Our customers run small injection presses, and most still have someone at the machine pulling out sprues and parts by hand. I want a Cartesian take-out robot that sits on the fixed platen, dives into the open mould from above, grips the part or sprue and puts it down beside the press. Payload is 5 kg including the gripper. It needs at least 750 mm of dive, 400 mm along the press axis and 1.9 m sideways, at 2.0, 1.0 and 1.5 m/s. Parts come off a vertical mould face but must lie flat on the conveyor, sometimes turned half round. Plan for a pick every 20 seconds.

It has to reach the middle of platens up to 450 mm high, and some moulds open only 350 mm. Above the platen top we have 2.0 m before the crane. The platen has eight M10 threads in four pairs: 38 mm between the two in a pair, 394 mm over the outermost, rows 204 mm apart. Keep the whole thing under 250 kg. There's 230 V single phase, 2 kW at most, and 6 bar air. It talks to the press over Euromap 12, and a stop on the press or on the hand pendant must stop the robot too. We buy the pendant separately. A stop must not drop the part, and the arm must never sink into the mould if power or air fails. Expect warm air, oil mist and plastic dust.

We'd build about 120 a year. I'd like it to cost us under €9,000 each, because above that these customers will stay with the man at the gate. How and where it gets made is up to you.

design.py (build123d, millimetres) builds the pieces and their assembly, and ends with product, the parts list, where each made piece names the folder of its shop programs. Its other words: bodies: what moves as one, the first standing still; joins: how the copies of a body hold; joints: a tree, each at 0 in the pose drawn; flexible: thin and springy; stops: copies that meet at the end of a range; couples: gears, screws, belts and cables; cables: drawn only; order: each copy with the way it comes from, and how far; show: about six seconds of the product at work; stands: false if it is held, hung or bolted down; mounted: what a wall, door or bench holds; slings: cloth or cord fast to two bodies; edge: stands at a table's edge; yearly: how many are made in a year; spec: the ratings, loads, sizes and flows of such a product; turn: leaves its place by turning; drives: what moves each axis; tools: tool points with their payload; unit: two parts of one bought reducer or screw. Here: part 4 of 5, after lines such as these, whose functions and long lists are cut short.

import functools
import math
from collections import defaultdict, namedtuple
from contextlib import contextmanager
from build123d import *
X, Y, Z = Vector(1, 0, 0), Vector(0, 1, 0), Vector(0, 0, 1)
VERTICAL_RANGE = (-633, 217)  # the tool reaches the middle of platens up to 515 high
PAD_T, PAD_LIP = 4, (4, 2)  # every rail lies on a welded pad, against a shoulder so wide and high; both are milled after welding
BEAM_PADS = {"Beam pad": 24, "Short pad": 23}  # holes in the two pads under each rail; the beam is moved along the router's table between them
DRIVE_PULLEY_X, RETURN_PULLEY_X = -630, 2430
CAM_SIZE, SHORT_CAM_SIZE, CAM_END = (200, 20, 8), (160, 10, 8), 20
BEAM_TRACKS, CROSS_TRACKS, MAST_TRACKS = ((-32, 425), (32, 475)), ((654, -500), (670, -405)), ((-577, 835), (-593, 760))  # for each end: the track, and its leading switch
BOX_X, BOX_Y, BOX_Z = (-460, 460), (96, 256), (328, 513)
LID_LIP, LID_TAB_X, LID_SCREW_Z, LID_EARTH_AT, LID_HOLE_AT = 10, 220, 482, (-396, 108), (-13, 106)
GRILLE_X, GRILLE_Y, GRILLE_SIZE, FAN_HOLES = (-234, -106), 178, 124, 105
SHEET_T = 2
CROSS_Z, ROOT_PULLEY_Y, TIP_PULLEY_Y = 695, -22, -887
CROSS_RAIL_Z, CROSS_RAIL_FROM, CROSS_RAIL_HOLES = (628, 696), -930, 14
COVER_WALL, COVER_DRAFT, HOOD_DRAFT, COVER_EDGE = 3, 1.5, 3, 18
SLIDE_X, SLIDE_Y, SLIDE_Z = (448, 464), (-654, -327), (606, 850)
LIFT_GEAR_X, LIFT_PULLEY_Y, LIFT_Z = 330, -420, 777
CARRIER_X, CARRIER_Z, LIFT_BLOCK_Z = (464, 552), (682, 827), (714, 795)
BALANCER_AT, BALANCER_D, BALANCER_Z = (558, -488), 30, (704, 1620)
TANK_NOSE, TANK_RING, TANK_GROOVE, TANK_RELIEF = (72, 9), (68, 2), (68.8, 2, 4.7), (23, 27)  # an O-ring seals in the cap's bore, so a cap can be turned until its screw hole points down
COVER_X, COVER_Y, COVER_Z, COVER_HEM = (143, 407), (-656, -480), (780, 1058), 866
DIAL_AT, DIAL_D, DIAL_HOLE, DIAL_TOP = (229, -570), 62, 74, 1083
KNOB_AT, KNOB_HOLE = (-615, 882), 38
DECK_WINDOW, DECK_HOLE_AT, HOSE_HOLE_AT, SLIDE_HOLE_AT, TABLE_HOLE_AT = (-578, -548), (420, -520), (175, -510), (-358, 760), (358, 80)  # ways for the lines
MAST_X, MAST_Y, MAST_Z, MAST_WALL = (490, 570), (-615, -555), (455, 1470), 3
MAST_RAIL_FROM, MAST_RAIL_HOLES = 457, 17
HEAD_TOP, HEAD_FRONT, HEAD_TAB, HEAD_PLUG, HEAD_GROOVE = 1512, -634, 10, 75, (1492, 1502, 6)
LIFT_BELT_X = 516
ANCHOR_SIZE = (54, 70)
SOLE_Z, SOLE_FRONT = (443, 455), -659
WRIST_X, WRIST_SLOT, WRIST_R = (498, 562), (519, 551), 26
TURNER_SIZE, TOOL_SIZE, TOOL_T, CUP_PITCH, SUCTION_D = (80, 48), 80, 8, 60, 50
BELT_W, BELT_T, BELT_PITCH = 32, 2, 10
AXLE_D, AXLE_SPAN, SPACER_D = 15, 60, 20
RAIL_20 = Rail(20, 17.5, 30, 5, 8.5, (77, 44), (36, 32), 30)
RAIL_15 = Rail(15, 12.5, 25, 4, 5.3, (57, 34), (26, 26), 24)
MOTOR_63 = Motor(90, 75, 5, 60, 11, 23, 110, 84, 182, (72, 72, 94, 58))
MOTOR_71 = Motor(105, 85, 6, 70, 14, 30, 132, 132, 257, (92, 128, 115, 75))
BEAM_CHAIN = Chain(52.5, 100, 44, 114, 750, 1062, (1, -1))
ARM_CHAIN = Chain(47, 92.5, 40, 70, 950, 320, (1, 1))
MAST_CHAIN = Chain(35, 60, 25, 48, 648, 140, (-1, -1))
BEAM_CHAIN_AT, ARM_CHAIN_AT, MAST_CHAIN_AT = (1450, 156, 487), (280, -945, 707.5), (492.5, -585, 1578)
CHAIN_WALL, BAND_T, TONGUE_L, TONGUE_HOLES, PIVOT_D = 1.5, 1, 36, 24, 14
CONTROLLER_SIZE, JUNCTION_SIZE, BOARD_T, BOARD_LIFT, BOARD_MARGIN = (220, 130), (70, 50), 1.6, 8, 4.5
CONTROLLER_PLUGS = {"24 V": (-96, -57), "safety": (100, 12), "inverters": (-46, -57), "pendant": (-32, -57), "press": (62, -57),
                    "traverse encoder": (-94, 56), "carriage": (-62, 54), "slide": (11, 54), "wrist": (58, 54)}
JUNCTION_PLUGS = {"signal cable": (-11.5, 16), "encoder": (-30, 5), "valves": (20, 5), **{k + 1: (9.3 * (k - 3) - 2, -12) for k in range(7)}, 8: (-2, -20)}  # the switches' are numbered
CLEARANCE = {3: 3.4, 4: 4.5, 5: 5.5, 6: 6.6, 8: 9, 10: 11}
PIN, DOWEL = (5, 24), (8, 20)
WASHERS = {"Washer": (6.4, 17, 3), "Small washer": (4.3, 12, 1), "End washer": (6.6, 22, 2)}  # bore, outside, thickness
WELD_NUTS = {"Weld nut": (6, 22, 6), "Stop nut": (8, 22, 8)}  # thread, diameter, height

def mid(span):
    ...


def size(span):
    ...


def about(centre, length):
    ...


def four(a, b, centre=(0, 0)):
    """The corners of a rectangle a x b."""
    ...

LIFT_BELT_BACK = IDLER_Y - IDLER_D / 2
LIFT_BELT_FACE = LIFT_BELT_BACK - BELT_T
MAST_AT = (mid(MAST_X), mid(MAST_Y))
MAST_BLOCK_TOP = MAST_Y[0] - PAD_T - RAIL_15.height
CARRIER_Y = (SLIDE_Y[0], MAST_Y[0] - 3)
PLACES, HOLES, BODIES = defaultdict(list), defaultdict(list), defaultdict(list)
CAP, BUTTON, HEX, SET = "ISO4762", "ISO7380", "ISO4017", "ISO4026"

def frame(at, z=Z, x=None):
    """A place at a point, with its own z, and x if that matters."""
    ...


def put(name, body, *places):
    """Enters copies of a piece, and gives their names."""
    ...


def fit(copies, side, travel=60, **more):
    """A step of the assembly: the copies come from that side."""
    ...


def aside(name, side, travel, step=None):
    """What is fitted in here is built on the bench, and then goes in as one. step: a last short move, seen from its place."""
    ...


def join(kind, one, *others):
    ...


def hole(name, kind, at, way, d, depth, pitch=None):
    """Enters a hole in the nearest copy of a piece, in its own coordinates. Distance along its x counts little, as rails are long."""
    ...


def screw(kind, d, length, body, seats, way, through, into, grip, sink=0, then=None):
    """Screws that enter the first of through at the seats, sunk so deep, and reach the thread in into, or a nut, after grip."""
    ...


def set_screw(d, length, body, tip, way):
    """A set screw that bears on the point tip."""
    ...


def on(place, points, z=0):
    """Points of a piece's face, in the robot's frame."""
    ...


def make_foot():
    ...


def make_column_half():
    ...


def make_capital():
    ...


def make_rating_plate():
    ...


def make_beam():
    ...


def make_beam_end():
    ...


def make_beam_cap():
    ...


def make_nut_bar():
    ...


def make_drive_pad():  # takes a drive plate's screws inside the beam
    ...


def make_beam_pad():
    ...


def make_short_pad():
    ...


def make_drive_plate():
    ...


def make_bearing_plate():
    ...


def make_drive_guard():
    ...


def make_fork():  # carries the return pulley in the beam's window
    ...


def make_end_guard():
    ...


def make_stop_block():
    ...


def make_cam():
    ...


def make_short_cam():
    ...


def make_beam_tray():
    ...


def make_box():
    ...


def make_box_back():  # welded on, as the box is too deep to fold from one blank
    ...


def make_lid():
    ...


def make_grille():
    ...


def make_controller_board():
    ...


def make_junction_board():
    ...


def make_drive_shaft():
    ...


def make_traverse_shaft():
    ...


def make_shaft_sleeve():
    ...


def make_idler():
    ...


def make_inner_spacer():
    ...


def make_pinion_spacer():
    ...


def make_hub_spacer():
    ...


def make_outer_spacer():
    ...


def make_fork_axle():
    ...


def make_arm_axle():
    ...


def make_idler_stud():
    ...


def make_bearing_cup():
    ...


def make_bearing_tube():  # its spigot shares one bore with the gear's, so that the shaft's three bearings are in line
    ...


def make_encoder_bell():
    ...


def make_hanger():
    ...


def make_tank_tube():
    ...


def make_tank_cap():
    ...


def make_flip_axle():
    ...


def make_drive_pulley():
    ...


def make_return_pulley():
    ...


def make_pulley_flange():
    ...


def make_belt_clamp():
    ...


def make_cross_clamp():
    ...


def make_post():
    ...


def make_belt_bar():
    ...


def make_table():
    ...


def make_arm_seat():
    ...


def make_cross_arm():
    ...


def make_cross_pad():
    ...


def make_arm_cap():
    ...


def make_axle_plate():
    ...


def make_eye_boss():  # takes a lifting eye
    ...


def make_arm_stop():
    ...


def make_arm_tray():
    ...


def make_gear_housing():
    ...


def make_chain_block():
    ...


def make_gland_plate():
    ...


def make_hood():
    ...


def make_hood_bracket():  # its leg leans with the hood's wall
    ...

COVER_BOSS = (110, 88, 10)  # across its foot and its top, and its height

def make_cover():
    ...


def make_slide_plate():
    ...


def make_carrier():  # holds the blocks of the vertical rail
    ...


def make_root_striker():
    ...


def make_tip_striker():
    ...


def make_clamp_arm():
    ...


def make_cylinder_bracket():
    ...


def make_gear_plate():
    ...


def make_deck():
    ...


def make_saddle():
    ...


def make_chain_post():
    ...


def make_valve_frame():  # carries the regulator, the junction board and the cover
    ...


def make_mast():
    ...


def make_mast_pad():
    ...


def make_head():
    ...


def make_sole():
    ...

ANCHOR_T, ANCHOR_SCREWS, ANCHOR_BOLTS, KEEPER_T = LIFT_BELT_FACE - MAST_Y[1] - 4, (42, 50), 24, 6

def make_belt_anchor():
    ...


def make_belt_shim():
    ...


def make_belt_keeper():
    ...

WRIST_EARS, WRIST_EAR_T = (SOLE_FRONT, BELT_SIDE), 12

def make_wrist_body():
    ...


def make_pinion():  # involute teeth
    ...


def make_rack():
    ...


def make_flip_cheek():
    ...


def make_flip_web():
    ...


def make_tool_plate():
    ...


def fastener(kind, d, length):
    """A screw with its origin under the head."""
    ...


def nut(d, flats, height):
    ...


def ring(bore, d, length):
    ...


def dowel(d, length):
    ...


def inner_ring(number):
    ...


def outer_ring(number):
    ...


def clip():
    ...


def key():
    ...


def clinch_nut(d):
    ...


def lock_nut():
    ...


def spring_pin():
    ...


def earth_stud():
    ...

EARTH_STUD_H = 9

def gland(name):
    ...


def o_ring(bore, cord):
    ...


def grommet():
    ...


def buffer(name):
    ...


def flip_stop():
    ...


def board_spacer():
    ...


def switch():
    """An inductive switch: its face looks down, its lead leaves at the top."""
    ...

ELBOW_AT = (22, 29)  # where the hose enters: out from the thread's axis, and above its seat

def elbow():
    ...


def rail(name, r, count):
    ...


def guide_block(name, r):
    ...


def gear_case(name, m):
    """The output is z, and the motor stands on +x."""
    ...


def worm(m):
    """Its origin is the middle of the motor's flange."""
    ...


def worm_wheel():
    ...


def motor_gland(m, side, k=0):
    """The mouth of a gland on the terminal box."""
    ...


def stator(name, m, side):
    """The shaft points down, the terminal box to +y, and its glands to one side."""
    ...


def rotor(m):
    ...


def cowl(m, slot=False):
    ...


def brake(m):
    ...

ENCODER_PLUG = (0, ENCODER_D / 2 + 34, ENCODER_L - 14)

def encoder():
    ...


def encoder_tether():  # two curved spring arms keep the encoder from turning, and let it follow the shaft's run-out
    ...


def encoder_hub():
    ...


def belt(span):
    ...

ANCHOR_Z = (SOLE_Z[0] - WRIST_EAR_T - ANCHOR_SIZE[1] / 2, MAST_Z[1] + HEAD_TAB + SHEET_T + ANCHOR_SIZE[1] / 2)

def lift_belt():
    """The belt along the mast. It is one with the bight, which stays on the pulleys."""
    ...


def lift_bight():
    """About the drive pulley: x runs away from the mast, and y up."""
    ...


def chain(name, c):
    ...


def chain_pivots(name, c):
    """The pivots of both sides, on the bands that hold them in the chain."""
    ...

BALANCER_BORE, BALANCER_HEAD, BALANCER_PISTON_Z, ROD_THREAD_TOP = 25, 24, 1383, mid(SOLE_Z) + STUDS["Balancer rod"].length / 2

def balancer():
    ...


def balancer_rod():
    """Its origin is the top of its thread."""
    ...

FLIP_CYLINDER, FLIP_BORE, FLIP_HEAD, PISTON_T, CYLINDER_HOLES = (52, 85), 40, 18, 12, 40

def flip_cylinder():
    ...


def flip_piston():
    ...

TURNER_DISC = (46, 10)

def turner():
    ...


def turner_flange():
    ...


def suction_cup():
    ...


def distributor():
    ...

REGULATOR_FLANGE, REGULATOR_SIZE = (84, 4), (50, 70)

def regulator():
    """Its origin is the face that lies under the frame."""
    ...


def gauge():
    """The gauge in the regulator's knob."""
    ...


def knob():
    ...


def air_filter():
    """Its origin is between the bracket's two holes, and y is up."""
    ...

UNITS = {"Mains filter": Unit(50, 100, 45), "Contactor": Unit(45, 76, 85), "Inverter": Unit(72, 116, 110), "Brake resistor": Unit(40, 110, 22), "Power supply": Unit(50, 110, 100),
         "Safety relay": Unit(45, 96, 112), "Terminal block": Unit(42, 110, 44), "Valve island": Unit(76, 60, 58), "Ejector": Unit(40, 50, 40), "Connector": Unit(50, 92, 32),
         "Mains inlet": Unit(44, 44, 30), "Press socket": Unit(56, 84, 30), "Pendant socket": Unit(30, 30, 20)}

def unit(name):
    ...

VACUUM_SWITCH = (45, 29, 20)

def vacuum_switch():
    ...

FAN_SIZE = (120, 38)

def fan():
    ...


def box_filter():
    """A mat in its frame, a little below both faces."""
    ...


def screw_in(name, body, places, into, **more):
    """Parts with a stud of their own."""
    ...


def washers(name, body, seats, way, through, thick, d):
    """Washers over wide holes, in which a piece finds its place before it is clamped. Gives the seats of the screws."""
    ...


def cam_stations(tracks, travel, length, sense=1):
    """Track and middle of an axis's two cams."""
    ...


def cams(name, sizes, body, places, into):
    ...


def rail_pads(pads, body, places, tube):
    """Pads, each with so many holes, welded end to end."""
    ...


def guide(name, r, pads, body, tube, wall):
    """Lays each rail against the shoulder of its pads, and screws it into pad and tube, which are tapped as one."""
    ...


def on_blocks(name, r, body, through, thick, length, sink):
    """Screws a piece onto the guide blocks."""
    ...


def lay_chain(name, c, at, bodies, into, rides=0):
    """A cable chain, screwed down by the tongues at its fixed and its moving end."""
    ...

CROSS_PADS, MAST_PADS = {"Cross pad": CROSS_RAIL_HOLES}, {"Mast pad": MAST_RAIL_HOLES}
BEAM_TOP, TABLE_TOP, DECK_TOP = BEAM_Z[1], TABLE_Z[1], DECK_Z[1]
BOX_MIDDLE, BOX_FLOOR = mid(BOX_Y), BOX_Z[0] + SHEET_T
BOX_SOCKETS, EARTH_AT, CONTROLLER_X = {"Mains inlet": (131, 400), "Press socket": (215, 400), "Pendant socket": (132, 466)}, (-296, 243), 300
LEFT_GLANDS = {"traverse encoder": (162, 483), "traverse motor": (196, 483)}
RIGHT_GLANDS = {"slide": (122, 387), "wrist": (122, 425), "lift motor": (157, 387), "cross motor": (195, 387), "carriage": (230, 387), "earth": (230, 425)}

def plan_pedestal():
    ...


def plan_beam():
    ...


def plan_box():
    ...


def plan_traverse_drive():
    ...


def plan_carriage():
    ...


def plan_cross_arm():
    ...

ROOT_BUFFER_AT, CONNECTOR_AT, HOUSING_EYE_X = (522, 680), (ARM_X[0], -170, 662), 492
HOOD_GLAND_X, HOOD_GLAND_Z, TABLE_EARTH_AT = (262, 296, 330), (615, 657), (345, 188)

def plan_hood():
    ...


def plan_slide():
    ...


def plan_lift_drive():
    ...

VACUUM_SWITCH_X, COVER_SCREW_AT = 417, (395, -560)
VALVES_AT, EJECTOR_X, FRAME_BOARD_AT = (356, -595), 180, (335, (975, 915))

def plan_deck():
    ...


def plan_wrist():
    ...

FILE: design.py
def plan_mast():
    x, y = MAST_AT
    anchors = lower, upper = [frame((LIFT_BELT_X, LIFT_BELT_FACE, z), Y, way) for z, way in zip(ANCHOR_Z, (X, -X))]
    bolts = lambda at, grip: [(at * Pos(u, -ANCHOR_SIZE[1] / 2 - grip, -ANCHOR_T / 2)).position for u in about(0, ANCHOR_BOLTS)]
    with aside("mast", X, 140):
        fit(put("Mast", "mast", (x, y, MAST_Z[0])), None)
        join("weld", "Mast-1", *fit(put("Sole", "mast", (x, y, SOLE_Z[0])), -Z, 20))
        rail_pads(MAST_PADS, "mast", [frame((x, MAST_Y[0] - PAD_T, MAST_RAIL_FROM), -Y, Z)], "Mast")
        guide("Mast", RAIL_15, MAST_PADS, "mast", "Mast", MAST_WALL)
        for copy in put("Mast block", "slide", *(frame((x, MAST_Y[0] - PAD_T, z), -Y, Z) for z in LIFT_BLOCK_Z)):
            fit([copy], Z, MAST_Z[1] - LIFT_BLOCK_Z[0] + 40)
        fit(put("Head", "mast", (MAST_X[0], y, MAST_Z[1])), Z, HEAD_PLUG + 10)
        screw(BUTTON, 6, 16, "mast", [(MAST_X[0], u, v) for u, v in four(38, 44, (y, MAST_Z[1] - HEAD_PLUG / 2))], X, ["Mast"], "Head", MAST_WALL)
        stations = cam_stations(MAST_TRACKS, VERTICAL_RANGE, SHORT_CAM_SIZE[0], -1)
        cams("Short cam", SHORT_CAM_SIZE, "mast", [frame((MAST_X[0], *at), -X, Z) for at in stations], "Mast")
        hole("Head", "blind", (MAST_X[0] + MAST_WALL, stations[0][0], stations[0][1] + SHORT_CAM_SIZE[0] / 2 - CAM_END), X, CLEARANCE[5], 3)  # room for the tip of the last cam screw
        jack = Vector(LIFT_BELT_X, LIFT_BELT_FACE - ANCHOR_T / 2, MAST_Z[1])  # a screw lifts the upper anchor and tightens the belt; shims fill the gap, and two screws clamp it
        fit(put("Belt shim", "mast", Pos(jack + Z * HEAD_TAB)), X, 60)
        with aside("wrist", -Z, 120):
            plan_wrist()
        ears = four(size(WRIST_X) - 16, size(WRIST_EARS) - 16, (mid(WRIST_X), mid(WRIST_EARS)))[:3]  # the lower anchor's screws take the fourth corner
        screw(CAP, 6, 20, "mast", [(u, v, SOLE_Z[0] - WRIST_EAR_T) for u, v in ears], Z, ["Wrist body"], "Sole", WRIST_EAR_T)
        fit(put("Belt anchor", "mast", lower, upper), Y, 40)
        screw(CAP, 6, 25, "mast", bolts(upper, HEAD_TAB + SHEET_T), Z, ["Head"], "Belt anchor", HEAD_TAB + SHEET_T)
        screw(CAP, 6, 35, "mast", bolts(lower, size(SOLE_Z) + WRIST_EAR_T), -Z, ["Sole", "Wrist body"], "Belt anchor", size(SOLE_Z) + WRIST_EAR_T)
        hole("Head", "tap", jack, Z, 5, HEAD_TAB + 2)
        set_screw(5, 16, "mast", jack + Z * (HEAD_TAB + SHEET_T), Z)
    on_blocks("Mast block", RAIL_15, "slide", "Carrier", MAST_BLOCK_TOP - CARRIER_Y[0], 12, 4.5)
    fit(put("Lift belt", "mast", (LIFT_BELT_X, LIFT_BELT_BACK, ANCHOR_Z[0])) + put("Lift bight", "slide", frame((LIFT_BELT_X, LIFT_PULLEY_Y, LIFT_Z), X, Y)), None, in_place="threaded")
    fit(put("Belt keeper", "mast", *(at * Pos(0, 0, BELT_T) for at in anchors)), Y, 20)
    screw(CAP, 5, 20, "mast", [s for at in anchors for s in on(at, four(*ANCHOR_SCREWS), BELT_T + KEEPER_T)], -Y, ["Belt keeper"], "Belt anchor", BELT_T + KEEPER_T)

    hole("Cylinder bracket", "tap", (*BALANCER_AT, BALANCER_Z[0]), -Z, 22, 19, 1.5)
    hole("Sole", "drill", (*BALANCER_AT, SOLE_Z[1]), -Z, 12, size(SOLE_Z))  # wide, so that the rod finds its own line before its nuts clamp it
    with aside("balancer", Z, 560):
        fit(put("Balancer", "slide", (*BALANCER_AT, BALANCER_Z[0])) + put("Balancer rod", "mast", (*BALANCER_AT, ROD_THREAD_TOP)), None)
        fit(put("Rod nut", "mast", (*BALANCER_AT, SOLE_Z[1])), -Z, 30)
    fit(put("Rod nut", "mast", frame((*BALANCER_AT, SOLE_Z[0]), -Z)), -Z, 20)
    screw_in("Elbow", "slide", [frame(BALANCER_PORT, X, Z)], "Balancer")
    lay_chain("Mast chain", MAST_CHAIN, frame(MAST_CHAIN_AT, -Y, -Z), ("slide", "mast"), ("Chain post", "Head"))
    for u in about(y, TONGUE_HOLES):  # for the key
        hole("Mast", "drill", (MAST_X[1], u, MAST_CHAIN_AT[2] - MAST_CHAIN.moving - TONGUE_L / 2), -X, 11, MAST_WALL)


BALANCER_PORT = (BALANCER_AT[0] + BALANCER_D / 2, BALANCER_AT[1], BALANCER_Z[0] + BALANCER_HEAD / 2)


def plan_cover():
    fit(put("Cover", "slide", (*DIAL_AT, COVER_Z[1])), Z, size(COVER_Z) + 40)
    seats = washers("Small washer", "slide", [(*COVER_SCREW_AT, COVER_Z[1])], Z, "Cover", COVER_WALL, CLEARANCE[5])
    screw(BUTTON, 4, 8, "slide", seats, -Z, [], "Valve frame", COVER_WALL + WASHERS["Small washer"][2])
    hole("Cover", "drill", (*DIAL_AT, COVER_Z[1] + COVER_BOSS[2]), -Z, DIAL_HOLE, COVER_BOSS[2])
    hole("Cover", "drill", (COVER_X[0] - 10, *KNOB_AT), X, KNOB_HOLE, 15)
    screw_in("Knob", "slide", [frame((EJECTOR_X - UNITS["Ejector"].w / 2, *KNOB_AT), -X)], "Ejector")


for stage in (plan_pedestal, plan_beam, plan_box, plan_traverse_drive, plan_carriage, plan_cross_arm, plan_hood, plan_slide, plan_lift_drive, plan_deck, plan_mast, plan_cover):
    stage()


# ======== Cables and hoses

CABLES = []
LEAD, DARK, EARTH, AIR, ORANGE = "#b4aea2 plastic", "#2a2c30 plastic", "#9cc030 plastic", "#2a3c58 plastic", "#e07a30 plastic"


def cable(d, finish, *stretches, radius=None):
    """A cable along stretches (body, corner, ...). A fourth number of a corner is the radius of its bend."""
    corners = [(body, Vector(*p[:3]), p[3] if len(p) > 3 else radius or 3.3 * d) for body, *points in stretches for p in map(tuple, points)]
    legs = [b[1] - a[1] for a, b in zip(corners, corners[1:])]
    room = [leg.length * (0.5 if 0 < k < len(legs) - 1 else 0.95) for k, leg in enumerate(legs)]
    stations = [(*corners[0][:2], legs[0])]
    for k, (body, here, r) in enumerate(corners[1:-1]):
        reach = min(r * math.tan(math.radians(legs[k].get_angle(legs[k + 1])) / 2), room[k], room[k + 1])
        stations += [(body, here - legs[k].normalized() * reach, legs[k]), (body, here + legs[k + 1].normalized() * reach, legs[k + 1])]
    stations.append((*corners[-1][:2], legs[-1]))
    kept = [s for s, following in zip(stations, stations[1:]) if (following[1] - s[1]).length > 1] + stations[-1:]
    CABLES.append({"d": d, "finish": finish, "through": [[body, [round(v, 2) for v in at], [round(v, 3) for v in way.normalized()]] for body, at, way in kept]})


def in_chain(name, c, lane, bodies, loop_body):
    """The stretches through a cable chain, lane off its middle."""
    at = lambda x, y: tuple((PLACES[name][0] * Pos(x, y, lane)).position)
    return (bodies[0], at(c.fixed, -c.radius)), (loop_body, *((*at(-c.radius, y), c.radius) for y in (-c.radius, c.radius))), (bodies[1], at(c.moving, c.radius))


def beam_chain(y):
    return in_chain("Beam chain", BEAM_CHAIN, y - BEAM_CHAIN_AT[1], ("frame", "carriage"), "frame")


def arm_chain(x):
    return in_chain("Arm chain", ARM_CHAIN, x - ARM_CHAIN_AT[0], ("carriage", "slide"), "carriage")


def mast_chain(y):
    return in_chain("Mast chain", MAST_CHAIN, MAST_CHAIN_AT[1] - y, ("slide", "mast"), "mast")


def port(name, copy, *point):
    return tuple((PLACES[name][copy - 1] * Pos(*point)).position)


def top_of(name, y, copy=1, aside_by=0):
    """A terminal on top of a unit in the box, and the point above it where its wire turns."""
    x, _, z = port(name, copy, 0, 0, UNITS[name].h)
    return (x + aside_by, y, z), (x + aside_by, y, WIRING_Z)


def plug_of(name, level=None):
    """A plug on the controller board, and the point above it where its cable turns."""
    x, y, z = port("Controller board", 1, *CONTROLLER_PLUGS[name], BOARD_T)
    return (x, y, z), (x, y, level or WIRING_Z)


def junction(copy, name, above=30):
    """The point from which a cable comes straight down on a plug of a junction board, and the plug."""
    u, v = JUNCTION_PLUGS[name]
    return tuple(port("Junction board", copy, u + 3, v, BOARD_T + z) for z in (above, 0))


def wire(d, a, b):
    cable(d, DARK, ("frame", *a, *b[::-1]))


def socket(name, y=0, z=0):
    """A group of poles of a socket in the box's left wall."""
    return BOX_X[0], BOX_SOCKETS[name][0] + y, BOX_SOCKETS[name][1] + z


def to_inverter(copy, y, way):
    """The end of a motor cable, which comes in from that side under the fans, and too stiff to turn down, meets the terminals at a slant."""
    (x, _, z), _ = top_of("Inverter", y, copy, 20 * way)
    return (x + 30 * way, y, WIRING_Z - 4), (x, y, z)


def out_of_box(line):
    """The stretches through a gland at the box's right end, and through the beam's chain."""
    right, at, lane = BOX_X[1], RIGHT_GLANDS[line], BEAM_LANES[line]
    return ("frame", (right - 45, *at), (right + 80, *at), (right + 180, lane, BEAM_CHAIN_AT[2] - BEAM_CHAIN.radius)), *beam_chain(lane)


WIRING_Z, MOTOR_CABLE, SIGNAL_CABLE = 466, 11, 7
BEAM_LANES = {"slide": 108, "wrist": 117, "air": 132, "lift motor": 148, "cross motor": 168, "carriage": 186, "earth": 196}
ARM_LANES = {"lift motor": 258, "air": 280, "wrist": 289, "slide": 297}
EJECTOR_PORTS = {"nozzle": 28, "blow-off": 14}  # above the deck
CARRIAGE_BOARD, SLIDE_BOARD, WRIST_BOARD = 1, 2, 3


def wire_power():
    inlet, left = socket("Mains inlet"), BOX_X[0]
    terminal = top_of("Terminal block", inlet[1])[0]
    cable(7, DARK, ("frame", inlet, (terminal[0], *inlet[1:]), terminal))
    cable(3, EARTH, ("frame", *top_of("Terminal block", 228), (*EARTH_AT, WIRING_Z), (*EARTH_AT, BOX_FLOOR + EARTH_STUD_H)))
    cable(3, EARTH, ("frame", *top_of("Terminal block", 145, 1, 12), (*LID_EARTH_AT, 490), (*LID_EARTH_AT, BOX_Z[1] - 8)))
    wire(7, top_of("Terminal block", 178), top_of("Mains filter", 178))
    wire(7, top_of("Mains filter", 150), top_of("Contactor", 150))
    wire(5, top_of("Mains filter", 213), top_of("Power supply", 213, 1, -12))
    wire(4, top_of("Power supply", 204), top_of("Safety relay", 204))
    wire(4, top_of("Power supply", 160, 1, 12), plug_of("24 V", WIRING_Z + 12))
    wire(6, top_of("Inverter", 226, 3), top_of("Brake resistor", 226))
    for k in range(3):
        wire(7, top_of("Contactor", 204 - 9 * k), top_of("Inverter", 204 - 9 * k, k + 1))
    wire(4, plug_of("inverters", WIRING_Z + 6), top_of("Inverter", 159, 3, 20))
    for k in (1, 2):
        wire(4, top_of("Inverter", 150, k, 20), top_of("Inverter", 150, k + 1, -20))
        wire(6, top_of("Inverter", 226, k, 20), top_of("Inverter", 226, k + 1, -20))
    for x in GRILLE_X:
        supply, rear, z = top_of("Power supply", 222, 1, x / 20)[0], GRILLE_Y + FAN_SIZE[0] / 2, BOX_Z[1] + x / 10
        cable(4, DARK, ("frame", supply, (*supply[:2], z), (supply[0] - 30, rear + 13, z), (x, rear + 13, z), (x, rear, z)))
    motor, plug, at = port("Traverse stator", 1, *motor_gland(MOTOR_71, 1)), port("Encoder", 1, *ENCODER_PLUG), LEFT_GLANDS["traverse motor"]
    cable(MOTOR_CABLE, LEAD, ("frame", motor, (left - 85, *motor[1:]), (left - 85, *at), (left + 60, *at), (left + 115, 168, WIRING_Z + 14), *to_inverter(1, 168, -1)))
    at = LEFT_GLANDS["traverse encoder"]
    cable(6, LEAD, ("frame", plug, (*plug[:2], 515), (left - 120, 180, 515), (left - 70, *at), (left + 60, *at), (left + 120, 108, WIRING_Z + 14), (160, 108, WIRING_Z + 14),
                    *plug_of("traverse encoder", WIRING_Z + 14)[::-1]))


def wire_safety():
    """The stop circuit is wired past the controller."""
    left = BOX_X[0]
    cable(6, DARK, ("frame", socket("Pendant socket", 4), *top_of("Safety relay", socket("Pendant socket", 4)[1])[::-1]))  # the stop button, two channels
    start = socket("Press socket", -4)
    cable(6, DARK, ("frame", start, (left + 24, *start[1:]), (left + 60, 238, WIRING_Z - 12), (80, 238, WIRING_Z - 12), *top_of("Safety relay", 216)[::-1]))  # the press's stop and its guard, one contact each
    start, end = socket("Pendant socket", 0, -6), socket("Press socket", 0, -7)
    cable(4, DARK, ("frame", start, (left + 16, *start[1:]), (left + 16, *end[1:]), end))  # the stop button's other two contacts, into the press's stop circuit
    wire(4, top_of("Safety relay", 177), top_of("Brake resistor", 177, 1, 10))  # the delayed contact, through the resistor's thermal switch,
    wire(4, top_of("Brake resistor", 177, 1, -10), top_of("Contactor", 177))  # to the contactor's coil
    wire(4, top_of("Safety relay", 143, 1, -16), top_of("Inverter", 143, 3))  # a prompt contact: quick stop, looped on from inverter to inverter
    for k in (1, 2):
        wire(4, top_of("Inverter", 143, k, 20), top_of("Inverter", 143, k + 1, -20))
    wire(4, top_of("Safety relay", 155, 1, 12), plug_of("safety"))  # a prompt contact: 24 V for the wrist's valves, which the controller also reads
    start = socket("Pendant socket", -4)
    cable(5, DARK, ("frame", start, (left + 40, *start[1:]), (left + 90, 103, WIRING_Z), (200, 103, WIRING_Z), *plug_of("pendant")[::-1]))
    start = socket("Press socket", 4, 2)
    cable(9, DARK, ("frame", start, (left + 24, *start[1:]), (left + 70, 248, WIRING_Z - 22), (CONTROLLER_X, 248, WIRING_Z - 22), *plug_of("press", WIRING_Z - 22)[::-1]))


def wire_carriage():
    """Every motor cable runs unbroken from its inverter to its motor, so only 24 V is open under the hood."""
    upper, hole_z, board_z = BEAM_CHAIN_AT[2] + BEAM_CHAIN.radius, HOOD_GLAND_Z[1], TABLE_TOP + BOARD_LIFT + BOARD_T
    motor, feeler = (port("Cross stator", 1, *motor_gland(MOTOR_63, -1, k)) for k in (0, 1))
    x, lane = HOOD_GLAND_X[1], BEAM_LANES["cross motor"]
    cable(MOTOR_CABLE, LEAD, ("frame", *to_inverter(2, 168, 1)[::-1], (150, 168, WIRING_Z - 4), (230, 195, WIRING_Z - 4), (320, 195, 387)), *out_of_box("cross motor"),
          ("carriage", (352, lane - 4, upper), (x, 140, hole_z), (x, -20, hole_z), (320, -5, 740), (415, 80, 745), (440, *motor[1:]), motor), radius=40)
    lane = BEAM_LANES["carriage"]
    cable(SIGNAL_CABLE, DARK, ("frame", *plug_of("carriage", 375), (280, 242, 375), (370, 242, 387)), *out_of_box("carriage"),
          ("carriage", (358, lane - 4, upper), (335, 150, 645), *junction(CARRIAGE_BOARD, "signal cable", 645 - board_z)))
    stud = (*EARTH_AT, BOX_FLOOR + EARTH_STUD_H)
    cable(4, EARTH, ("frame", stud, (*EARTH_AT, 354), (380, EARTH_AT[1] + 4, 354), (385, *RIGHT_GLANDS["earth"])), *out_of_box("earth"), ("carriage", (*TABLE_EARTH_AT, upper + 2), (*TABLE_EARTH_AT, TABLE_TOP + EARTH_STUD_H)))
    x = HOOD_GLAND_X[0]
    cable(6, LEAD, ("carriage", feeler, (455, *feeler[1:]), (420, 100, 712), (300, 45, 712), (235, -5, 700), (x, -5, hole_z), (x, 84, hole_z), *junction(CARRIAGE_BOARD, 5, 60)), radius=40)
    plug = port("Encoder", 2, *ENCODER_PLUG)
    cable(6, LEAD, ("carriage", plug, (*plug[:2], 830), (650, 80, 820), (600, 150, 720), (440, 140, 760), (430, 110, 635), *junction(CARRIAGE_BOARD, "encoder", 60)), radius=45)
    cable(7, LEAD, ("carriage", port("Connector", 1, 0, UNITS["Connector"].l / 2, 18), (342, -60, CONNECTOR_AT[2]), (HOOD_GLAND_X[2], 0, hole_z), *junction(CARRIAGE_BOARD, 6, hole_z - board_z)), radius=40)
    for k in range(4):
        (x, y, top), lane, high = port("Switch", k + 1, 0, 0, 6), TABLE_HOLE_AT[1] + 4.5 * (k - 1.5), 28 - 4.5 * k
        cable(4, DARK, ("carriage", (x, y, top), (x, y, 528), (x - 16, lane, 528), (TABLE_HOLE_AT[0], lane, 528), (TABLE_HOLE_AT[0], lane, board_z + high), *junction(CARRIAGE_BOARD, k + 1, high)))


def under_hood(line, x, z):
    """The stretches from the beam's chain, through a grommet, and through the arm's chain."""
    return ("carriage", (360, BEAM_LANES[line], BEAM_CHAIN_AT[2] + BEAM_CHAIN.radius), (x + 4, min(BEAM_LANES[line], 132), z), (x, 60, z), (x, 48, z), ((x + ARM_LANES[line]) / 2, 25, HOOD_GLAND_Z[0])), *arm_chain(ARM_LANES[line])


def wire_slide():
    z, upper, up = HOOD_GLAND_Z[0], ARM_CHAIN_AT[2] + ARM_CHAIN.radius, DECK_WINDOW[1] - 8
    level = lambda name, copy=SLIDE_BOARD: junction(copy, name)[0][2]
    motor = port("Lift stator", 1, *motor_gland(MOTOR_71, 1))
    cable(MOTOR_CABLE, LEAD, ("frame", *to_inverter(3, 124, 1)[::-1], (170, 124, WIRING_Z - 4), (240, 157, WIRING_Z - 10), (320, 157, 387)), *out_of_box("lift motor"), *under_hood("lift motor", HOOD_GLAND_X[0], z),
          ("slide", (ARM_LANES["lift motor"], -540, upper), (225, -470, 828), (225, -330, 828), (210, motor[1], 828), (210, *motor[1:]), motor))
    for line, copy, beside, high in (("slide", SLIDE_BOARD, 3.6, 400), ("wrist", WRIST_BOARD, -3.6, 425)):
        lane = ARM_LANES[line]
        cable(SIGNAL_CABLE, DARK, ("frame", *plug_of(line, high), (385, RIGHT_GLANDS[line][0] + 30, high)), *out_of_box(line), *under_hood(line, HOOD_GLAND_X[1] + beside, z - 3.2),
              ("slide", (lane, up, upper), (lane, up, level("signal cable", copy)), *junction(copy, "signal cable", 24)))
    plug = port("Encoder", 3, *ENCODER_PLUG)
    cable(6, LEAD, ("slide", plug, (plug[0], -335, plug[2]), (195, -335, plug[2]), (195, -500, plug[2]), (270, up, plug[2]), (270, up, level("encoder")), *junction(SLIDE_BOARD, "encoder", 24)))
    for k in range(4):
        (x, y, z), rise = port("Switch", k + 5, 0, 0, 6), (DECK_HOLE_AT[0] - 5, DECK_HOLE_AT[1] + 5 * (k - 1.5))
        cable(4, DARK, ("slide", (x, y, z), (x - 18, y, z), (*rise, max(z, 795 + 2 * k)), (*rise, level(k + 5)), *junction(SLIDE_BOARD, k + 5, 30 - 4.5 * k)))
        (x, y, z), rise = port("Switch", k + 9, 0, 0, 6), (DECK_HOLE_AT[0] + 4, DECK_HOLE_AT[1] + 5 * (k - 1.5))
        (v, w), off = four(5, 5, SLIDE_HOLE_AT)[k], 2.5 if k > 1 else -2.5
        cable(4, DARK, ("slide", (x, y, z), (x + 16 + 4.5 * k, y, z), (x + 16 + 4.5 * k, -388 - 4.5 * k, 700), (x + off, v, 722), (x + off, v, w), (428 + off, v, w), (428, -400, 815 + 4.5 * k), (*rise, 815 + 4.5 * k),
                        (*rise, level(k + 1) + 6), *junction(SLIDE_BOARD, k + 1, 50 - 4.5 * k)))
    valves = port("Valve island", 1, 2, 24, UNITS["Valve island"].h)
    cable(5, DARK, ("slide", valves, (*valves[:2], level("valves")), junction(SLIDE_BOARD, "valves")[1]))  # vacuum and blow-off
    cable(5, DARK, ("slide", port("Valve island", 1, 2, UNITS["Valve island"].l / 2, 50), *junction(WRIST_BOARD, "valves")))  # flip and turn
    x, y, z = port("Vacuum switch", 1, 10, VACUUM_SWITCH[1] / 2, 10)
    above, plug = junction(WRIST_BOARD, 5, 16)
    cable(4, DARK, ("slide", (x, y, z), (x, y, 935), (x - 22, -600, 940), (above[0], -545, 935), above, plug))
    above, plug = junction(WRIST_BOARD, 6)
    cable(4, DARK, ("slide", (plug[0], VALVES_AT[1] + UNITS["Valve island"].l / 2, plug[2]), plug))  # the island's pressure switch


def lay_hoses():
    (vx, vy), (w, length, h) = VALVES_AT, UNITS["Valve island"]
    out, lane, x, up, low = port("Air filter", 1, -35, 0, 41), BEAM_LANES["air"], ARM_LANES["air"], DECK_WINDOW[0] + 8, BEAM_CHAIN_AT[2] - BEAM_CHAIN.radius
    cable(8, AIR, ("frame", out, (480, *out[1:]), (570, lane + 4, low), (660, lane, low)), *beam_chain(lane), *under_hood("air", HOOD_GLAND_X[1], HOOD_GLAND_Z[0] + 3.6),
          ("slide", (x, up, ARM_CHAIN_AT[2] + ARM_CHAIN.radius), (x, up, 900), (vx - w / 2, vy + 15, 900)))
    feed, outlet = (port("Regulator", 1, side * (REGULATOR_SIZE[0] / 2 + 12), 0, 20 - REGULATOR_SIZE[1]) for side in (1, -1))
    cable(8, AIR, ("slide", (vx - 25, feed[1], DECK_TOP + h), (vx - 25, *feed[1:]), feed))
    inlet, tank, cylinder = (port("Elbow", k, ELBOW_AT[0], 0, ELBOW_AT[1]) for k in (1, 2, 3))
    cable(8, AIR, ("slide", outlet, (163, *outlet[1:]), (*HOSE_HOLE_AT, 920), (*HOSE_HOLE_AT, 812), (*inlet[:2], 812), inlet))
    cable(8, ORANGE, ("slide", tank, (tank[0], tank[1] - 28, tank[2]), (cylinder[0], -455, 900), (*cylinder[:2], 800), cylinder), radius=40)
    for z in EJECTOR_PORTS.values():  # each from its own 3/2 valve
        ejector = port("Ejector", 1, UNITS["Ejector"].w / 2, 0, z)
        cable(6, AIR, ("slide", (vx - w / 2, *ejector[1:]), ejector))
    suction = port("Ejector", 1, 0, 10, UNITS["Ejector"].h)
    x, y, z = port("Vacuum switch", 1, -2, VACUUM_SWITCH[1] / 2, 10)
    cable(4, AIR, ("slide", (suction[0], suction[1] - 20, suction[2]), (suction[0], suction[1] - 20, 927), (x, -640, 927), (x, y, 900), (x, y, z)))
    for u, v in four(1, 1):  # from the distributor to each cup
        way = Vector(u, v).normalized()
        cable(4, AIR, ("tool", *(port("Tool plate", 1, way.X * r, way.Y * r, TOOL_T + 7) for r in (8, CUP_PITCH / math.sqrt(2) - 6.5))))


def feed_wrist():
    """Nine lines go side by side through the mast's chain and down the mast."""
    rising, falling = (MAST_CHAIN_AT[0] + side * MAST_CHAIN.radius for side in (-1, 1))
    suction, gap = port("Ejector", 1, 0, 10, UNITS["Ejector"].h), (WRIST_X[0] + MAST_X[0] + MAST_WALL) / 2
    vacuum = lambda y: (suction, (*suction[:2], 935), (400, y, 935), (404, y, 890), (rising, y, 890))
    valve = lambda y: ((VALVES_AT[0] + UNITS["Valve island"].w / 2, y, 885), (rising, y, 885))
    lead = lambda plug: lambda y: (*junction(WRIST_BOARD, plug, 48 - 4 * plug)[::-1], (410, y + 30, 888), (rising, y, 885))

    def to_cylinder(*at):
        end = port("Flip cylinder", 1, *at)
        return lambda y: [("mast", (falling, y, end[2] + 120), (*end[:2], end[2] + 50), end)]

    def to_turner(x):
        end, z = port("Turner", 1, x, TURNER_SIZE[0] / 2 + 10, (TURNER_SIZE[1] - TURNER_DISC[1]) / 2), SOLE_Z[1] + 10 + x / 3.5  # the bow is long enough for the flip to 90
        side = SLIDE_X[1] + 9 - x / 8
        return lambda y: [("mast", (falling, y, 720), (gap + 2, y, 570), (gap, y, SOLE_Z[0] - 26), (side, y - 10, SOLE_Z[0] - 30), (side, end[1], z)), ("wrist", (*end[:2], z), end)]

    top = FLIP_CYLINDER[1]
    lines = [(vacuum, to_turner(0)), (valve, to_turner(-16)), (valve, to_turner(16)), (valve, to_cylinder(10, -7, top + 14)), (valve, to_cylinder(10, 7, top + 14)),
             (lead(1), to_cylinder(-8, 5, top)), (lead(2), to_cylinder(-8, 10, top)), (lead(3), to_turner(-31)), (lead(4), to_turner(31))]
    for k, (start, rest) in enumerate(lines):
        y, hose = MAST_AT[1] + 4.5 * (k - 4), k < 5
        cable(4 if hose else 3, AIR if hose else DARK, ("slide", *start(y)), *mast_chain(y), *rest(y))


for stage in (wire_power, wire_safety, wire_carriage, wire_slide, lay_hoses, feed_wrist):
    stage()


if __name__ == "__main__":
    assembly = Compound(children=[
        *[at * piece for piece in [make_foot()] for at in PLACES["Foot"]],  # Foot
        *[at * piece for piece in [make_column_half()] for at in PLACES["Column half"]],  # Column half
        *[at * piece for piece in [make_capital()] for at in PLACES["Capital"]],  # Capital
        *[at * piece for piece in [make_rating_plate()] for at in PLACES["Rating plate"]],  # Rating plate
        *[at * piece for piece in [make_beam()] for at in PLACES["Beam"]],  # Beam
        *[at * piece for piece in [make_drive_pad()] for at in PLACES["Drive pad"]],  # Drive pad
        *[at * piece for piece in [make_beam_end()] for at in PLACES["Beam end"]],  # Beam end
        *[at * piece for piece in [make_beam_cap()] for at in PLACES["Beam cap"]],  # Beam cap
        *[at * piece for piece in [make_nut_bar()] for at in PLACES["Nut bar"]],  # Nut bar
        *[at * piece for piece in [make_beam_pad()] for at in PLACES["Beam pad"]],  # Beam pad
        *[at * piece for piece in [make_short_pad()] for at in PLACES["Short pad"]],  # Short pad
        *[at * piece for piece in [make_cam()] for at in PLACES["Cam"]],  # Cam
        *[at * piece for piece in [make_short_cam()] for at in PLACES["Short cam"]],  # Short cam
        *[at * piece for piece in [make_stop_block()] for at in PLACES["Stop block"]],  # Stop block
        *[at * piece for piece in [make_beam_tray()] for at in PLACES["Beam tray"]],  # Beam tray
        *[at * piece for piece in [make_box()] for at in PLACES["Box"]],  # Box
        *[at * piece for piece in [make_box_back()] for at in PLACES["Box back"]],  # Box back
        *[at * piece for piece in [make_controller_board()] for at in PLACES["Controller board"]],  # Controller board
        *[at * piece for piece in [make_lid()] for at in PLACES["Lid"]],  # Lid
        *[at * piece for piece in [make_grille()] for at in PLACES["Grille"]],  # Grille
        *[at * piece for piece in [make_drive_plate()] for at in PLACES["Drive plate"]],  # Drive plate
        *[at * piece for piece in [make_traverse_shaft()] for at in PLACES["Traverse shaft"]],  # Traverse shaft
        *[at * piece for piece in [make_drive_pulley()] for at in PLACES["Drive pulley"]],  # Drive pulley
        *[at * piece for piece in [make_pulley_flange()] for at in PLACES["Pulley flange"]],  # Pulley flange
        *[at * piece for piece in [make_shaft_sleeve()] for at in PLACES["Shaft sleeve"]],  # Shaft sleeve
        *[at * piece for piece in [make_encoder_bell()] for at in PLACES["Encoder bell"]],  # Encoder bell
        *[at * piece for piece in [make_bearing_plate()] for at in PLACES["Bearing plate"]],  # Bearing plate
        *[at * piece for piece in [make_bearing_cup()] for at in PLACES["Bearing cup"]],  # Bearing cup
        *[at * piece for piece in [make_fork()] for at in PLACES["Fork"]],  # Fork
        *[at * piece for piece in [make_return_pulley()] for at in PLACES["Return pulley"]],  # Return pulley
        *[at * piece for piece in [make_inner_spacer()] for at in PLACES["Inner spacer"]],  # Inner spacer
        *[at * piece for piece in [make_outer_spacer()] for at in PLACES["Outer spacer"]],  # Outer spacer
        *[at * piece for piece in [make_fork_axle()] for at in PLACES["Fork axle"]],  # Fork axle
        *[at * piece for piece in [make_end_guard()] for at in PLACES["End guard"]],  # End guard
        *[at * piece for piece in [make_drive_guard()] for at in PLACES["Drive guard"]],  # Drive guard
        *[at * piece for piece in [make_post()] for at in PLACES["Post"]],  # Post
        *[at * piece for piece in [make_belt_clamp()] for at in PLACES["Belt clamp"]],  # Belt clamp
        *[at * piece for piece in [make_belt_bar()] for at in PLACES["Belt bar"]],  # Belt bar

        *[at * piece for piece in [make_hanger()] for at in PLACES["Hanger"]],  # Hanger
        *[at * piece for piece in [make_table()] for at in PLACES["Table"]],  # Table
        *[at * piece for piece in [make_cross_arm()] for at in PLACES["Cross arm"]],  # Cross arm
        *[at * piece for piece in [make_arm_seat()] for at in PLACES["Arm seat"]],  # Arm seat
        *[at * piece for piece in [make_arm_cap()] for at in PLACES["Arm cap"]],  # Arm cap
        *[at * piece for piece in [make_eye_boss()] for at in PLACES["Eye boss"]],  # Eye boss
        *[at * piece for piece in [make_cross_pad()] for at in PLACES["Cross pad"]],  # Cross pad
        *[at * piece for piece in [make_arm_axle()] for at in PLACES["Arm axle"]],  # Arm axle
        *[at * piece for piece in [make_axle_plate()] for at in PLACES["Axle plate"]],  # Axle plate
        *[at * piece for piece in [make_drive_shaft()] for at in PLACES["Drive shaft"]],  # Drive shaft
        *[at * piece for piece in [make_gear_housing()] for at in PLACES["Gear housing"]],  # Gear housing
        *[at * piece for piece in [make_bearing_tube()] for at in PLACES["Bearing tube"]],  # Bearing tube
        *[at * piece for piece in [make_arm_stop()] for at in PLACES["Arm stop"]],  # Arm stop
        *[at * piece for piece in [make_arm_tray()] for at in PLACES["Arm tray"]],  # Arm tray
        *[at * piece for piece in [make_chain_block()] for at in PLACES["Chain block"]],  # Chain block
        *[at * piece for piece in [make_gland_plate()] for at in PLACES["Gland plate"]],  # Gland plate
        *[at * piece for piece in [make_junction_board()] for at in PLACES["Junction board"]],  # Junction board
        *[at * piece for piece in [make_hood_bracket()] for at in PLACES["Hood bracket"]],  # Hood bracket
        *[at * piece for piece in [make_hood()] for at in PLACES["Hood"]],  # Hood
        *[at * piece for piece in [make_slide_plate()] for at in PLACES["Slide plate"]],  # Slide plate
        *[at * piece for piece in [make_tip_striker()] for at in PLACES["Tip striker"]],  # Tip striker
        *[at * piece for piece in [make_carrier()] for at in PLACES["Carrier"]],  # Carrier
        *[at * piece for piece in [make_root_striker()] for at in PLACES["Root striker"]],  # Root striker
        *[at * piece for piece in [make_cylinder_bracket()] for at in PLACES["Cylinder bracket"]],  # Cylinder bracket
        *[at * piece for piece in [make_idler_stud()] for at in PLACES["Idler stud"]],  # Idler stud
        *[at * piece for piece in [make_idler()] for at in PLACES["Idler"]],  # Idler
        *[at * piece for piece in [make_cross_clamp()] for at in PLACES["Cross clamp"]],  # Cross clamp
        *[at * piece for piece in [make_clamp_arm()] for at in PLACES["Clamp arm"]],  # Clamp arm
        *[at * piece for piece in [make_gear_plate()] for at in PLACES["Gear plate"]],  # Gear plate
        *[at * piece for piece in [make_deck()] for at in PLACES["Deck"]],  # Deck
        *[at * piece for piece in [make_chain_post()] for at in PLACES["Chain post"]],  # Chain post
        *[at * piece for piece in [make_tank_tube()] for at in PLACES["Tank tube"]],  # Tank tube
        *[at * piece for piece in [make_tank_cap()] for at in PLACES["Tank cap"]],  # Tank cap
        *[at * piece for piece in [make_saddle()] for at in PLACES["Saddle"]],  # Saddle
        *[at * piece for piece in [make_valve_frame()] for at in PLACES["Valve frame"]],  # Valve frame
        *[at * piece for piece in [make_mast()] for at in PLACES["Mast"]],  # Mast
        *[at * piece for piece in [make_sole()] for at in PLACES["Sole"]],  # Sole
        *[at * piece for piece in [make_mast_pad()] for at in PLACES["Mast pad"]],  # Mast pad
        *[at * piece for piece in [make_head()] for at in PLACES["Head"]],  # Head
        *[at * piece for piece in [make_belt_shim()] for at in PLACES["Belt shim"]],  # Belt shim
        *[at * piece for piece in [make_belt_anchor()] for at in PLACES["Belt anchor"]],  # Belt anchor
        *[at * piece for piece in [make_wrist_body()] for at in PLACES["Wrist body"]],  # Wrist body
        *[at * piece for piece in [make_rack()] for at in PLACES["Rack"]],  # Rack
        *[at * piece for piece in [make_pinion()] for at in PLACES["Pinion"]],  # Pinion
        *[at * piece for piece in [make_flip_axle()] for at in PLACES["Flip axle"]],  # Flip axle
        *[at * piece for piece in [make_pinion_spacer()] for at in PLACES["Pinion spacer"]],  # Pinion spacer
        *[at * piece for piece in [make_hub_spacer()] for at in PLACES["Hub spacer"]],  # Hub spacer
        *[at * piece for piece in [make_flip_cheek()] for at in PLACES["Flip cheek"]],  # Flip cheek
        *[at * piece for piece in [make_flip_web()] for at in PLACES["Flip web"]],  # Flip web
        *[at * piece for piece in [make_tool_plate()] for at in PLACES["Tool plate"]],  # Tool plate
        *[at * piece for piece in [make_belt_keeper()] for at in PLACES["Belt keeper"]],  # Belt keeper
        *[at * piece for piece in [make_cover()] for at in PLACES["Cover"]],  # Cover
        *[at * piece for piece in [air_filter()] for at in PLACES["Air filter"]],  # Air filter
        *[at * piece for piece in [ring(*WELD_NUTS["Weld nut"])] for at in PLACES["Weld nut"]],  # Weld nut
        *[at * piece for piece in [ring(*WELD_NUTS["Stop nut"])] for at in PLACES["Stop nut"]],  # Stop nut
        *[at * piece for piece in [rail("Beam rail", RAIL_20, sum(BEAM_PADS.values()))] for at in PLACES["Beam rail"]],  # Beam rail
        *[at * piece for piece in [guide_block("Beam block", RAIL_20)] for at in PLACES["Beam block"]],  # Beam block
        *[at * piece for piece in [buffer("Beam buffer")] for at in PLACES["Beam buffer"]],  # Beam buffer
        *[at * piece for piece in [clinch_nut(5)] for at in PLACES["Clinch nut M5"]],  # Clinch nut M5
        *[at * piece for piece in [clinch_nut(4)] for at in PLACES["Clinch nut M4"]],  # Clinch nut M4
        *[at * piece for piece in [clinch_nut(3)] for at in PLACES["Clinch nut M3"]],  # Clinch nut M3
        *[at * piece for piece in [earth_stud()] for at in PLACES["Earth stud"]],  # Earth stud
        *[at * piece for piece in [gland("Gland")] for at in PLACES["Gland"]],  # Gland
        *[at * piece for piece in [gland("Motor gland")] for at in PLACES["Motor gland"]],  # Motor gland
        *[at * piece for piece in [nut(20, 30, 10)] for at in PLACES["Motor gland nut"]],  # Motor gland nut
        *[at * piece for piece in [nut(16, 24, 8)] for at in PLACES["Gland nut"]],  # Gland nut
        *[at * piece for piece in [unit("Mains inlet")] for at in PLACES["Mains inlet"]],  # Mains inlet
        *[at * piece for piece in [unit("Press socket")] for at in PLACES["Press socket"]],  # Press socket
        *[at * piece for piece in [unit("Pendant socket")] for at in PLACES["Pendant socket"]],  # Pendant socket
        *[at * piece for piece in [unit("Terminal block")] for at in PLACES["Terminal block"]],  # Terminal block
        *[at * piece for piece in [unit("Mains filter")] for at in PLACES["Mains filter"]],  # Mains filter
        *[at * piece for piece in [unit("Contactor")] for at in PLACES["Contactor"]],  # Contactor
        *[at * piece for piece in [unit("Inverter")] for at in PLACES["Inverter"]],  # Inverter
        *[at * piece for piece in [unit("Brake resistor")] for at in PLACES["Brake resistor"]],  # Brake resistor
        *[at * piece for piece in [unit("Power supply")] for at in PLACES["Power supply"]],  # Power supply
        *[at * piece for piece in [unit("Safety relay")] for at in PLACES["Safety relay"]],  # Safety relay
        *[at * piece for piece in [board_spacer()] for at in PLACES["Board spacer"]],  # Board spacer
        *[at * piece for piece in [fan()] for at in PLACES["Fan"]],  # Fan
        *[at * piece for piece in [box_filter()] for at in PLACES["Box filter"]],  # Box filter
        *[at * piece for piece in [gear_case("Gear case 71", MOTOR_71)] for at in PLACES["Gear case 71"]],  # Gear case 71
        *[at * piece for piece in [worm(MOTOR_71)] for at in PLACES["Worm 71"]],  # Worm 71
        *[at * piece for piece in [worm_wheel()] for at in PLACES["Worm wheel 71"]],  # Worm wheel 71
        *[at * piece for piece in [key()] for at in PLACES["Key"]],  # Key
        *[at * piece for piece in [clip()] for at in PLACES["Clip"]],  # Clip
        *[at * piece for piece in [encoder()] for at in PLACES["Encoder"]],  # Encoder
        *[at * piece for piece in [encoder_tether()] for at in PLACES["Encoder tether"]],  # Encoder tether
        *[at * piece for piece in [encoder_hub()] for at in PLACES["Encoder hub"]],  # Encoder hub
        *[at * piece for piece in [inner_ring(6004)] for at in PLACES["Inner ring 6004"]],  # Inner ring 6004
        *[at * piece for piece in [outer_ring(6004)] for at in PLACES["Outer ring 6004"]],  # Outer ring 6004
        *[at * piece for piece in [inner_ring(6002)] for at in PLACES["Inner ring 6002"]],  # Inner ring 6002
        *[at * piece for piece in [outer_ring(6002)] for at in PLACES["Outer ring 6002"]],  # Outer ring 6002
        *[at * piece for piece in [belt(RETURN_PULLEY_X - DRIVE_PULLEY_X)] for at in PLACES["Traverse belt"]],  # Traverse belt
        *[at * piece for piece in [ring(*WASHERS["Washer"])] for at in PLACES["Washer"]],  # Washer
        *[at * piece for piece in [ring(*WASHERS["Small washer"])] for at in PLACES["Small washer"]],  # Small washer
        *[at * piece for piece in [ring(*WASHERS["End washer"])] for at in PLACES["End washer"]],  # End washer
        *[at * piece for piece in [stator("Traverse stator", MOTOR_71, 1)] for at in PLACES["Traverse stator"]],  # Traverse stator
        *[at * piece for piece in [cowl(MOTOR_71)] for at in PLACES["Traverse cowl"]],  # Traverse cowl
        *[at * piece for piece in [rotor(MOTOR_71)] for at in PLACES["Traverse rotor"]],  # Traverse rotor
        *[at * piece for piece in [brake(MOTOR_71)] for at in PLACES["Traverse brake"]],  # Traverse brake
        *[at * piece for piece in [switch()] for at in PLACES["Switch"]],  # Switch
        *[at * piece for piece in [nut(12, 18, 6)] for at in PLACES["Switch nut"]],  # Switch nut
        *[at * piece for piece in [dowel(*DOWEL)] for at in PLACES["Dowel"]],  # Dowel
        *[at * piece for piece in [gear_case("Gear case 63", MOTOR_63)] for at in PLACES["Gear case 63"]],  # Gear case 63
        *[at * piece for piece in [worm(MOTOR_63)] for at in PLACES["Worm 63"]],  # Worm 63
        *[at * piece for piece in [worm_wheel()] for at in PLACES["Worm wheel 63"]],  # Worm wheel 63
        *[at * piece for piece in [buffer("Root buffer")] for at in PLACES["Root buffer"]],  # Root buffer
        *[at * piece for piece in [stator("Cross stator", MOTOR_63, -1)] for at in PLACES["Cross stator"]],  # Cross stator
        *[at * piece for piece in [cowl(MOTOR_63)] for at in PLACES["Cross cowl"]],  # Cross cowl
        *[at * piece for piece in [rotor(MOTOR_63)] for at in PLACES["Cross rotor"]],  # Cross rotor
        *[at * piece for piece in [brake(MOTOR_63)] for at in PLACES["Cross brake"]],  # Cross brake
        *[at * piece for piece in [belt(ROOT_PULLEY_Y - TIP_PULLEY_Y)] for at in PLACES["Cross belt"]],  # Cross belt
        *[at * piece for piece in [rail("Cross rail", RAIL_15, CROSS_RAIL_HOLES)] for at in PLACES["Cross rail"]],  # Cross rail
        *[at * piece for piece in [guide_block("Cross block", RAIL_15)] for at in PLACES["Cross block"]],  # Cross block
        *[at * piece for piece in [buffer("Tip buffer")] for at in PLACES["Tip buffer"]],  # Tip buffer
        *[at * piece for piece in [unit("Connector")] for at in PLACES["Connector"]],  # Connector
        *[at * piece for piece in [grommet()] for at in PLACES["Grommet"]],  # Grommet
        *[at * piece for piece in [chain("Beam chain", BEAM_CHAIN)] for at in PLACES["Beam chain"]],  # Beam chain
        *[at * piece for piece in [chain_pivots("Beam chain pivots", BEAM_CHAIN)] for at in PLACES["Beam chain pivots"]],  # Beam chain pivots
        *[at * piece for piece in [buffer("Lift buffer")] for at in PLACES["Lift buffer"]],  # Lift buffer
        *[at * piece for piece in [lock_nut()] for at in PLACES["Lock nut"]],  # Lock nut
        *[at * piece for piece in [stator("Lift stator", MOTOR_71, 1)] for at in PLACES["Lift stator"]],  # Lift stator
        *[at * piece for piece in [cowl(MOTOR_71, slot=True)] for at in PLACES["Lift cowl"]],  # Lift cowl
        *[at * piece for piece in [rotor(MOTOR_71)] for at in PLACES["Lift rotor"]],  # Lift rotor
        *[at * piece for piece in [brake(MOTOR_71)] for at in PLACES["Brake"]],  # Brake
        *[at * piece for piece in [chain("Arm chain", ARM_CHAIN)] for at in PLACES["Arm chain"]],  # Arm chain
        *[at * piece for piece in [chain_pivots("Arm chain pivots", ARM_CHAIN)] for at in PLACES["Arm chain pivots"]],  # Arm chain pivots
        *[at * piece for piece in [o_ring(*TANK_RING)] for at in PLACES["Tank ring"]],  # Tank ring
        *[at * piece for piece in [elbow()] for at in PLACES["Elbow"]],  # Elbow
        *[at * piece for piece in [unit("Valve island")] for at in PLACES["Valve island"]],  # Valve island
        *[at * piece for piece in [unit("Ejector")] for at in PLACES["Ejector"]],  # Ejector
        *[at * piece for piece in [vacuum_switch()] for at in PLACES["Vacuum switch"]],  # Vacuum switch
        *[at * piece for piece in [regulator()] for at in PLACES["Regulator"]],  # Regulator
        *[at * piece for piece in [gauge()] for at in PLACES["Gauge"]],  # Gauge
        *[at * piece for piece in [rail("Mast rail", RAIL_15, MAST_RAIL_HOLES)] for at in PLACES["Mast rail"]],  # Mast rail
        *[at * piece for piece in [guide_block("Mast block", RAIL_15)] for at in PLACES["Mast block"]],  # Mast block
        *[at * piece for piece in [flip_cylinder()] for at in PLACES["Flip cylinder"]],  # Flip cylinder
        *[at * piece for piece in [flip_piston()] for at in PLACES["Flip piston"]],  # Flip piston
        *[at * piece for piece in [spring_pin()] for at in PLACES["Spring pin"]],  # Spring pin
        *[at * piece for piece in [flip_stop()] for at in PLACES["Flip stop"]],  # Flip stop
        *[at * piece for piece in [nut(8, 13, 4)] for at in PLACES["Flip stop nut"]],  # Flip stop nut
        *[at * piece for piece in [ring(AXLE_D, 20.4, 1)] for at in PLACES["Shim"]],  # Shim
        *[at * piece for piece in [turner()] for at in PLACES["Turner"]],  # Turner
        *[at * piece for piece in [turner_flange()] for at in PLACES["Turner flange"]],  # Turner flange
        *[at * piece for piece in [suction_cup()] for at in PLACES["Suction cup"]],  # Suction cup
        *[at * piece for piece in [distributor()] for at in PLACES["Distributor"]],  # Distributor
        *[at * piece for piece in [lift_belt()] for at in PLACES["Lift belt"]],  # Lift belt
        *[at * piece for piece in [lift_bight()] for at in PLACES["Lift bight"]],  # Lift bight
        *[at * piece for piece in [balancer()] for at in PLACES["Balancer"]],  # Balancer
        *[at * piece for piece in [balancer_rod()] for at in PLACES["Balancer rod"]],  # Balancer rod
        *[at * piece for piece in [nut(10, 16, 5)] for at in PLACES["Rod nut"]],  # Rod nut
        *[at * piece for piece in [chain("Mast chain", MAST_CHAIN)] for at in PLACES["Mast chain"]],  # Mast chain
        *[at * piece for piece in [knob()] for at in PLACES["Knob"]],  # Knob
        *[at * piece for piece in [fastener(HEX, 5, 16)] for at in PLACES["Hex bolt M5x16"]],  # Hex bolt M5x16
        *[at * piece for piece in [fastener(HEX, 6, 16)] for at in PLACES["Hex bolt M6x16"]],  # Hex bolt M6x16
        *[at * piece for piece in [fastener(SET, 3, 5)] for at in PLACES["Set screw M3x5"]],  # Set screw M3x5
        *[at * piece for piece in [fastener(SET, 5, 16)] for at in PLACES["Set screw M5x16"]],  # Set screw M5x16
        *[at * piece for piece in [fastener(SET, 6, 30)] for at in PLACES["Set screw M6x30"]],  # Set screw M6x30
        *[at * piece for piece in [fastener(CAP, 3, 8)] for at in PLACES["Cap screw M3x8"]],  # Cap screw M3x8
        *[at * piece for piece in [fastener(CAP, 4, 8)] for at in PLACES["Cap screw M4x8"]],  # Cap screw M4x8
        *[at * piece for piece in [fastener(CAP, 4, 10)] for at in PLACES["Cap screw M4x10"]],  # Cap screw M4x10
        *[at * piece for piece in [fastener(CAP, 4, 12)] for at in PLACES["Cap screw M4x12"]],  # Cap screw M4x12
        *[at * piece for piece in [fastener(CAP, 4, 14)] for at in PLACES["Cap screw M4x14"]],  # Cap screw M4x14
        *[at * piece for piece in [fastener(CAP, 4, 16)] for at in PLACES["Cap screw M4x16"]],  # Cap screw M4x16
        *[at * piece for piece in [fastener(CAP, 4, 25)] for at in PLACES["Cap screw M4x25"]],  # Cap screw M4x25
        *[at * piece for piece in [fastener(CAP, 5, 14)] for at in PLACES["Cap screw M5x14"]],  # Cap screw M5x14
        *[at * piece for piece in [fastener(CAP, 5, 16)] for at in PLACES["Cap screw M5x16"]],  # Cap screw M5x16
        *[at * piece for piece in [fastener(CAP, 5, 20)] for at in PLACES["Cap screw M5x20"]],  # Cap screw M5x20
        *[at * piece for piece in [fastener(CAP, 5, 30)] for at in PLACES["Cap screw M5x30"]],  # Cap screw M5x30
        *[at * piece for piece in [fastener(CAP, 5, 40)] for at in PLACES["Cap screw M5x40"]],  # Cap screw M5x40
        *[at * piece for piece in [fastener(CAP, 5, 90)] for at in PLACES["Cap screw M5x90"]],  # Cap screw M5x90
        *[at * piece for piece in [fastener(CAP, 6, 10)] for at in PLACES["Cap screw M6x10"]],  # Cap screw M6x10
        *[at * piece for piece in [fastener(CAP, 6, 16)] for at in PLACES["Cap screw M6x16"]],  # Cap screw M6x16
        *[at * piece for piece in [fastener(CAP, 6, 20)] for at in PLACES["Cap screw M6x20"]],  # Cap screw M6x20
        *[at * piece for piece in [fastener(CAP, 6, 25)] for at in PLACES["Cap screw M6x25"]],  # Cap screw M6x25
        *[at * piece for piece in [fastener(CAP, 6, 30)] for at in PLACES["Cap screw M6x30"]],  # Cap screw M6x30
        *[at * piece for piece in [fastener(CAP, 6, 35)] for at in PLACES["Cap screw M6x35"]],  # Cap screw M6x35
        *[at * piece for piece in [fastener(CAP, 6, 45)] for at in PLACES["Cap screw M6x45"]],  # Cap screw M6x45
        *[at * piece for piece in [fastener(CAP, 6, 55)] for at in PLACES["Cap screw M6x55"]],  # Cap screw M6x55
        *[at * piece for piece in [fastener(CAP, 6, 70)] for at in PLACES["Cap screw M6x70"]],  # Cap screw M6x70
        *[at * piece for piece in [fastener(CAP, 6, 150)] for at in PLACES["Cap screw M6x150"]],  # Cap screw M6x150
        *[at * piece for piece in [fastener(CAP, 8, 25)] for at in PLACES["Cap screw M8x25"]],  # Cap screw M8x25
        *[at * piece for piece in [fastener(CAP, 8, 30)] for at in PLACES["Cap screw M8x30"]],  # Cap screw M8x30
        *[at * piece for piece in [fastener(CAP, 8, 35)] for at in PLACES["Cap screw M8x35"]],  # Cap screw M8x35
        *[at * piece for piece in [fastener(CAP, 8, 70)] for at in PLACES["Cap screw M8x70"]],  # Cap screw M8x70
        *[at * piece for piece in [fastener(CAP, 10, 30)] for at in PLACES["Cap screw M10x30"]],  # Cap screw M10x30
        *[at * piece for piece in [fastener(CAP, 10, 45)] for at in PLACES["Cap screw M10x45"]],  # Cap screw M10x45
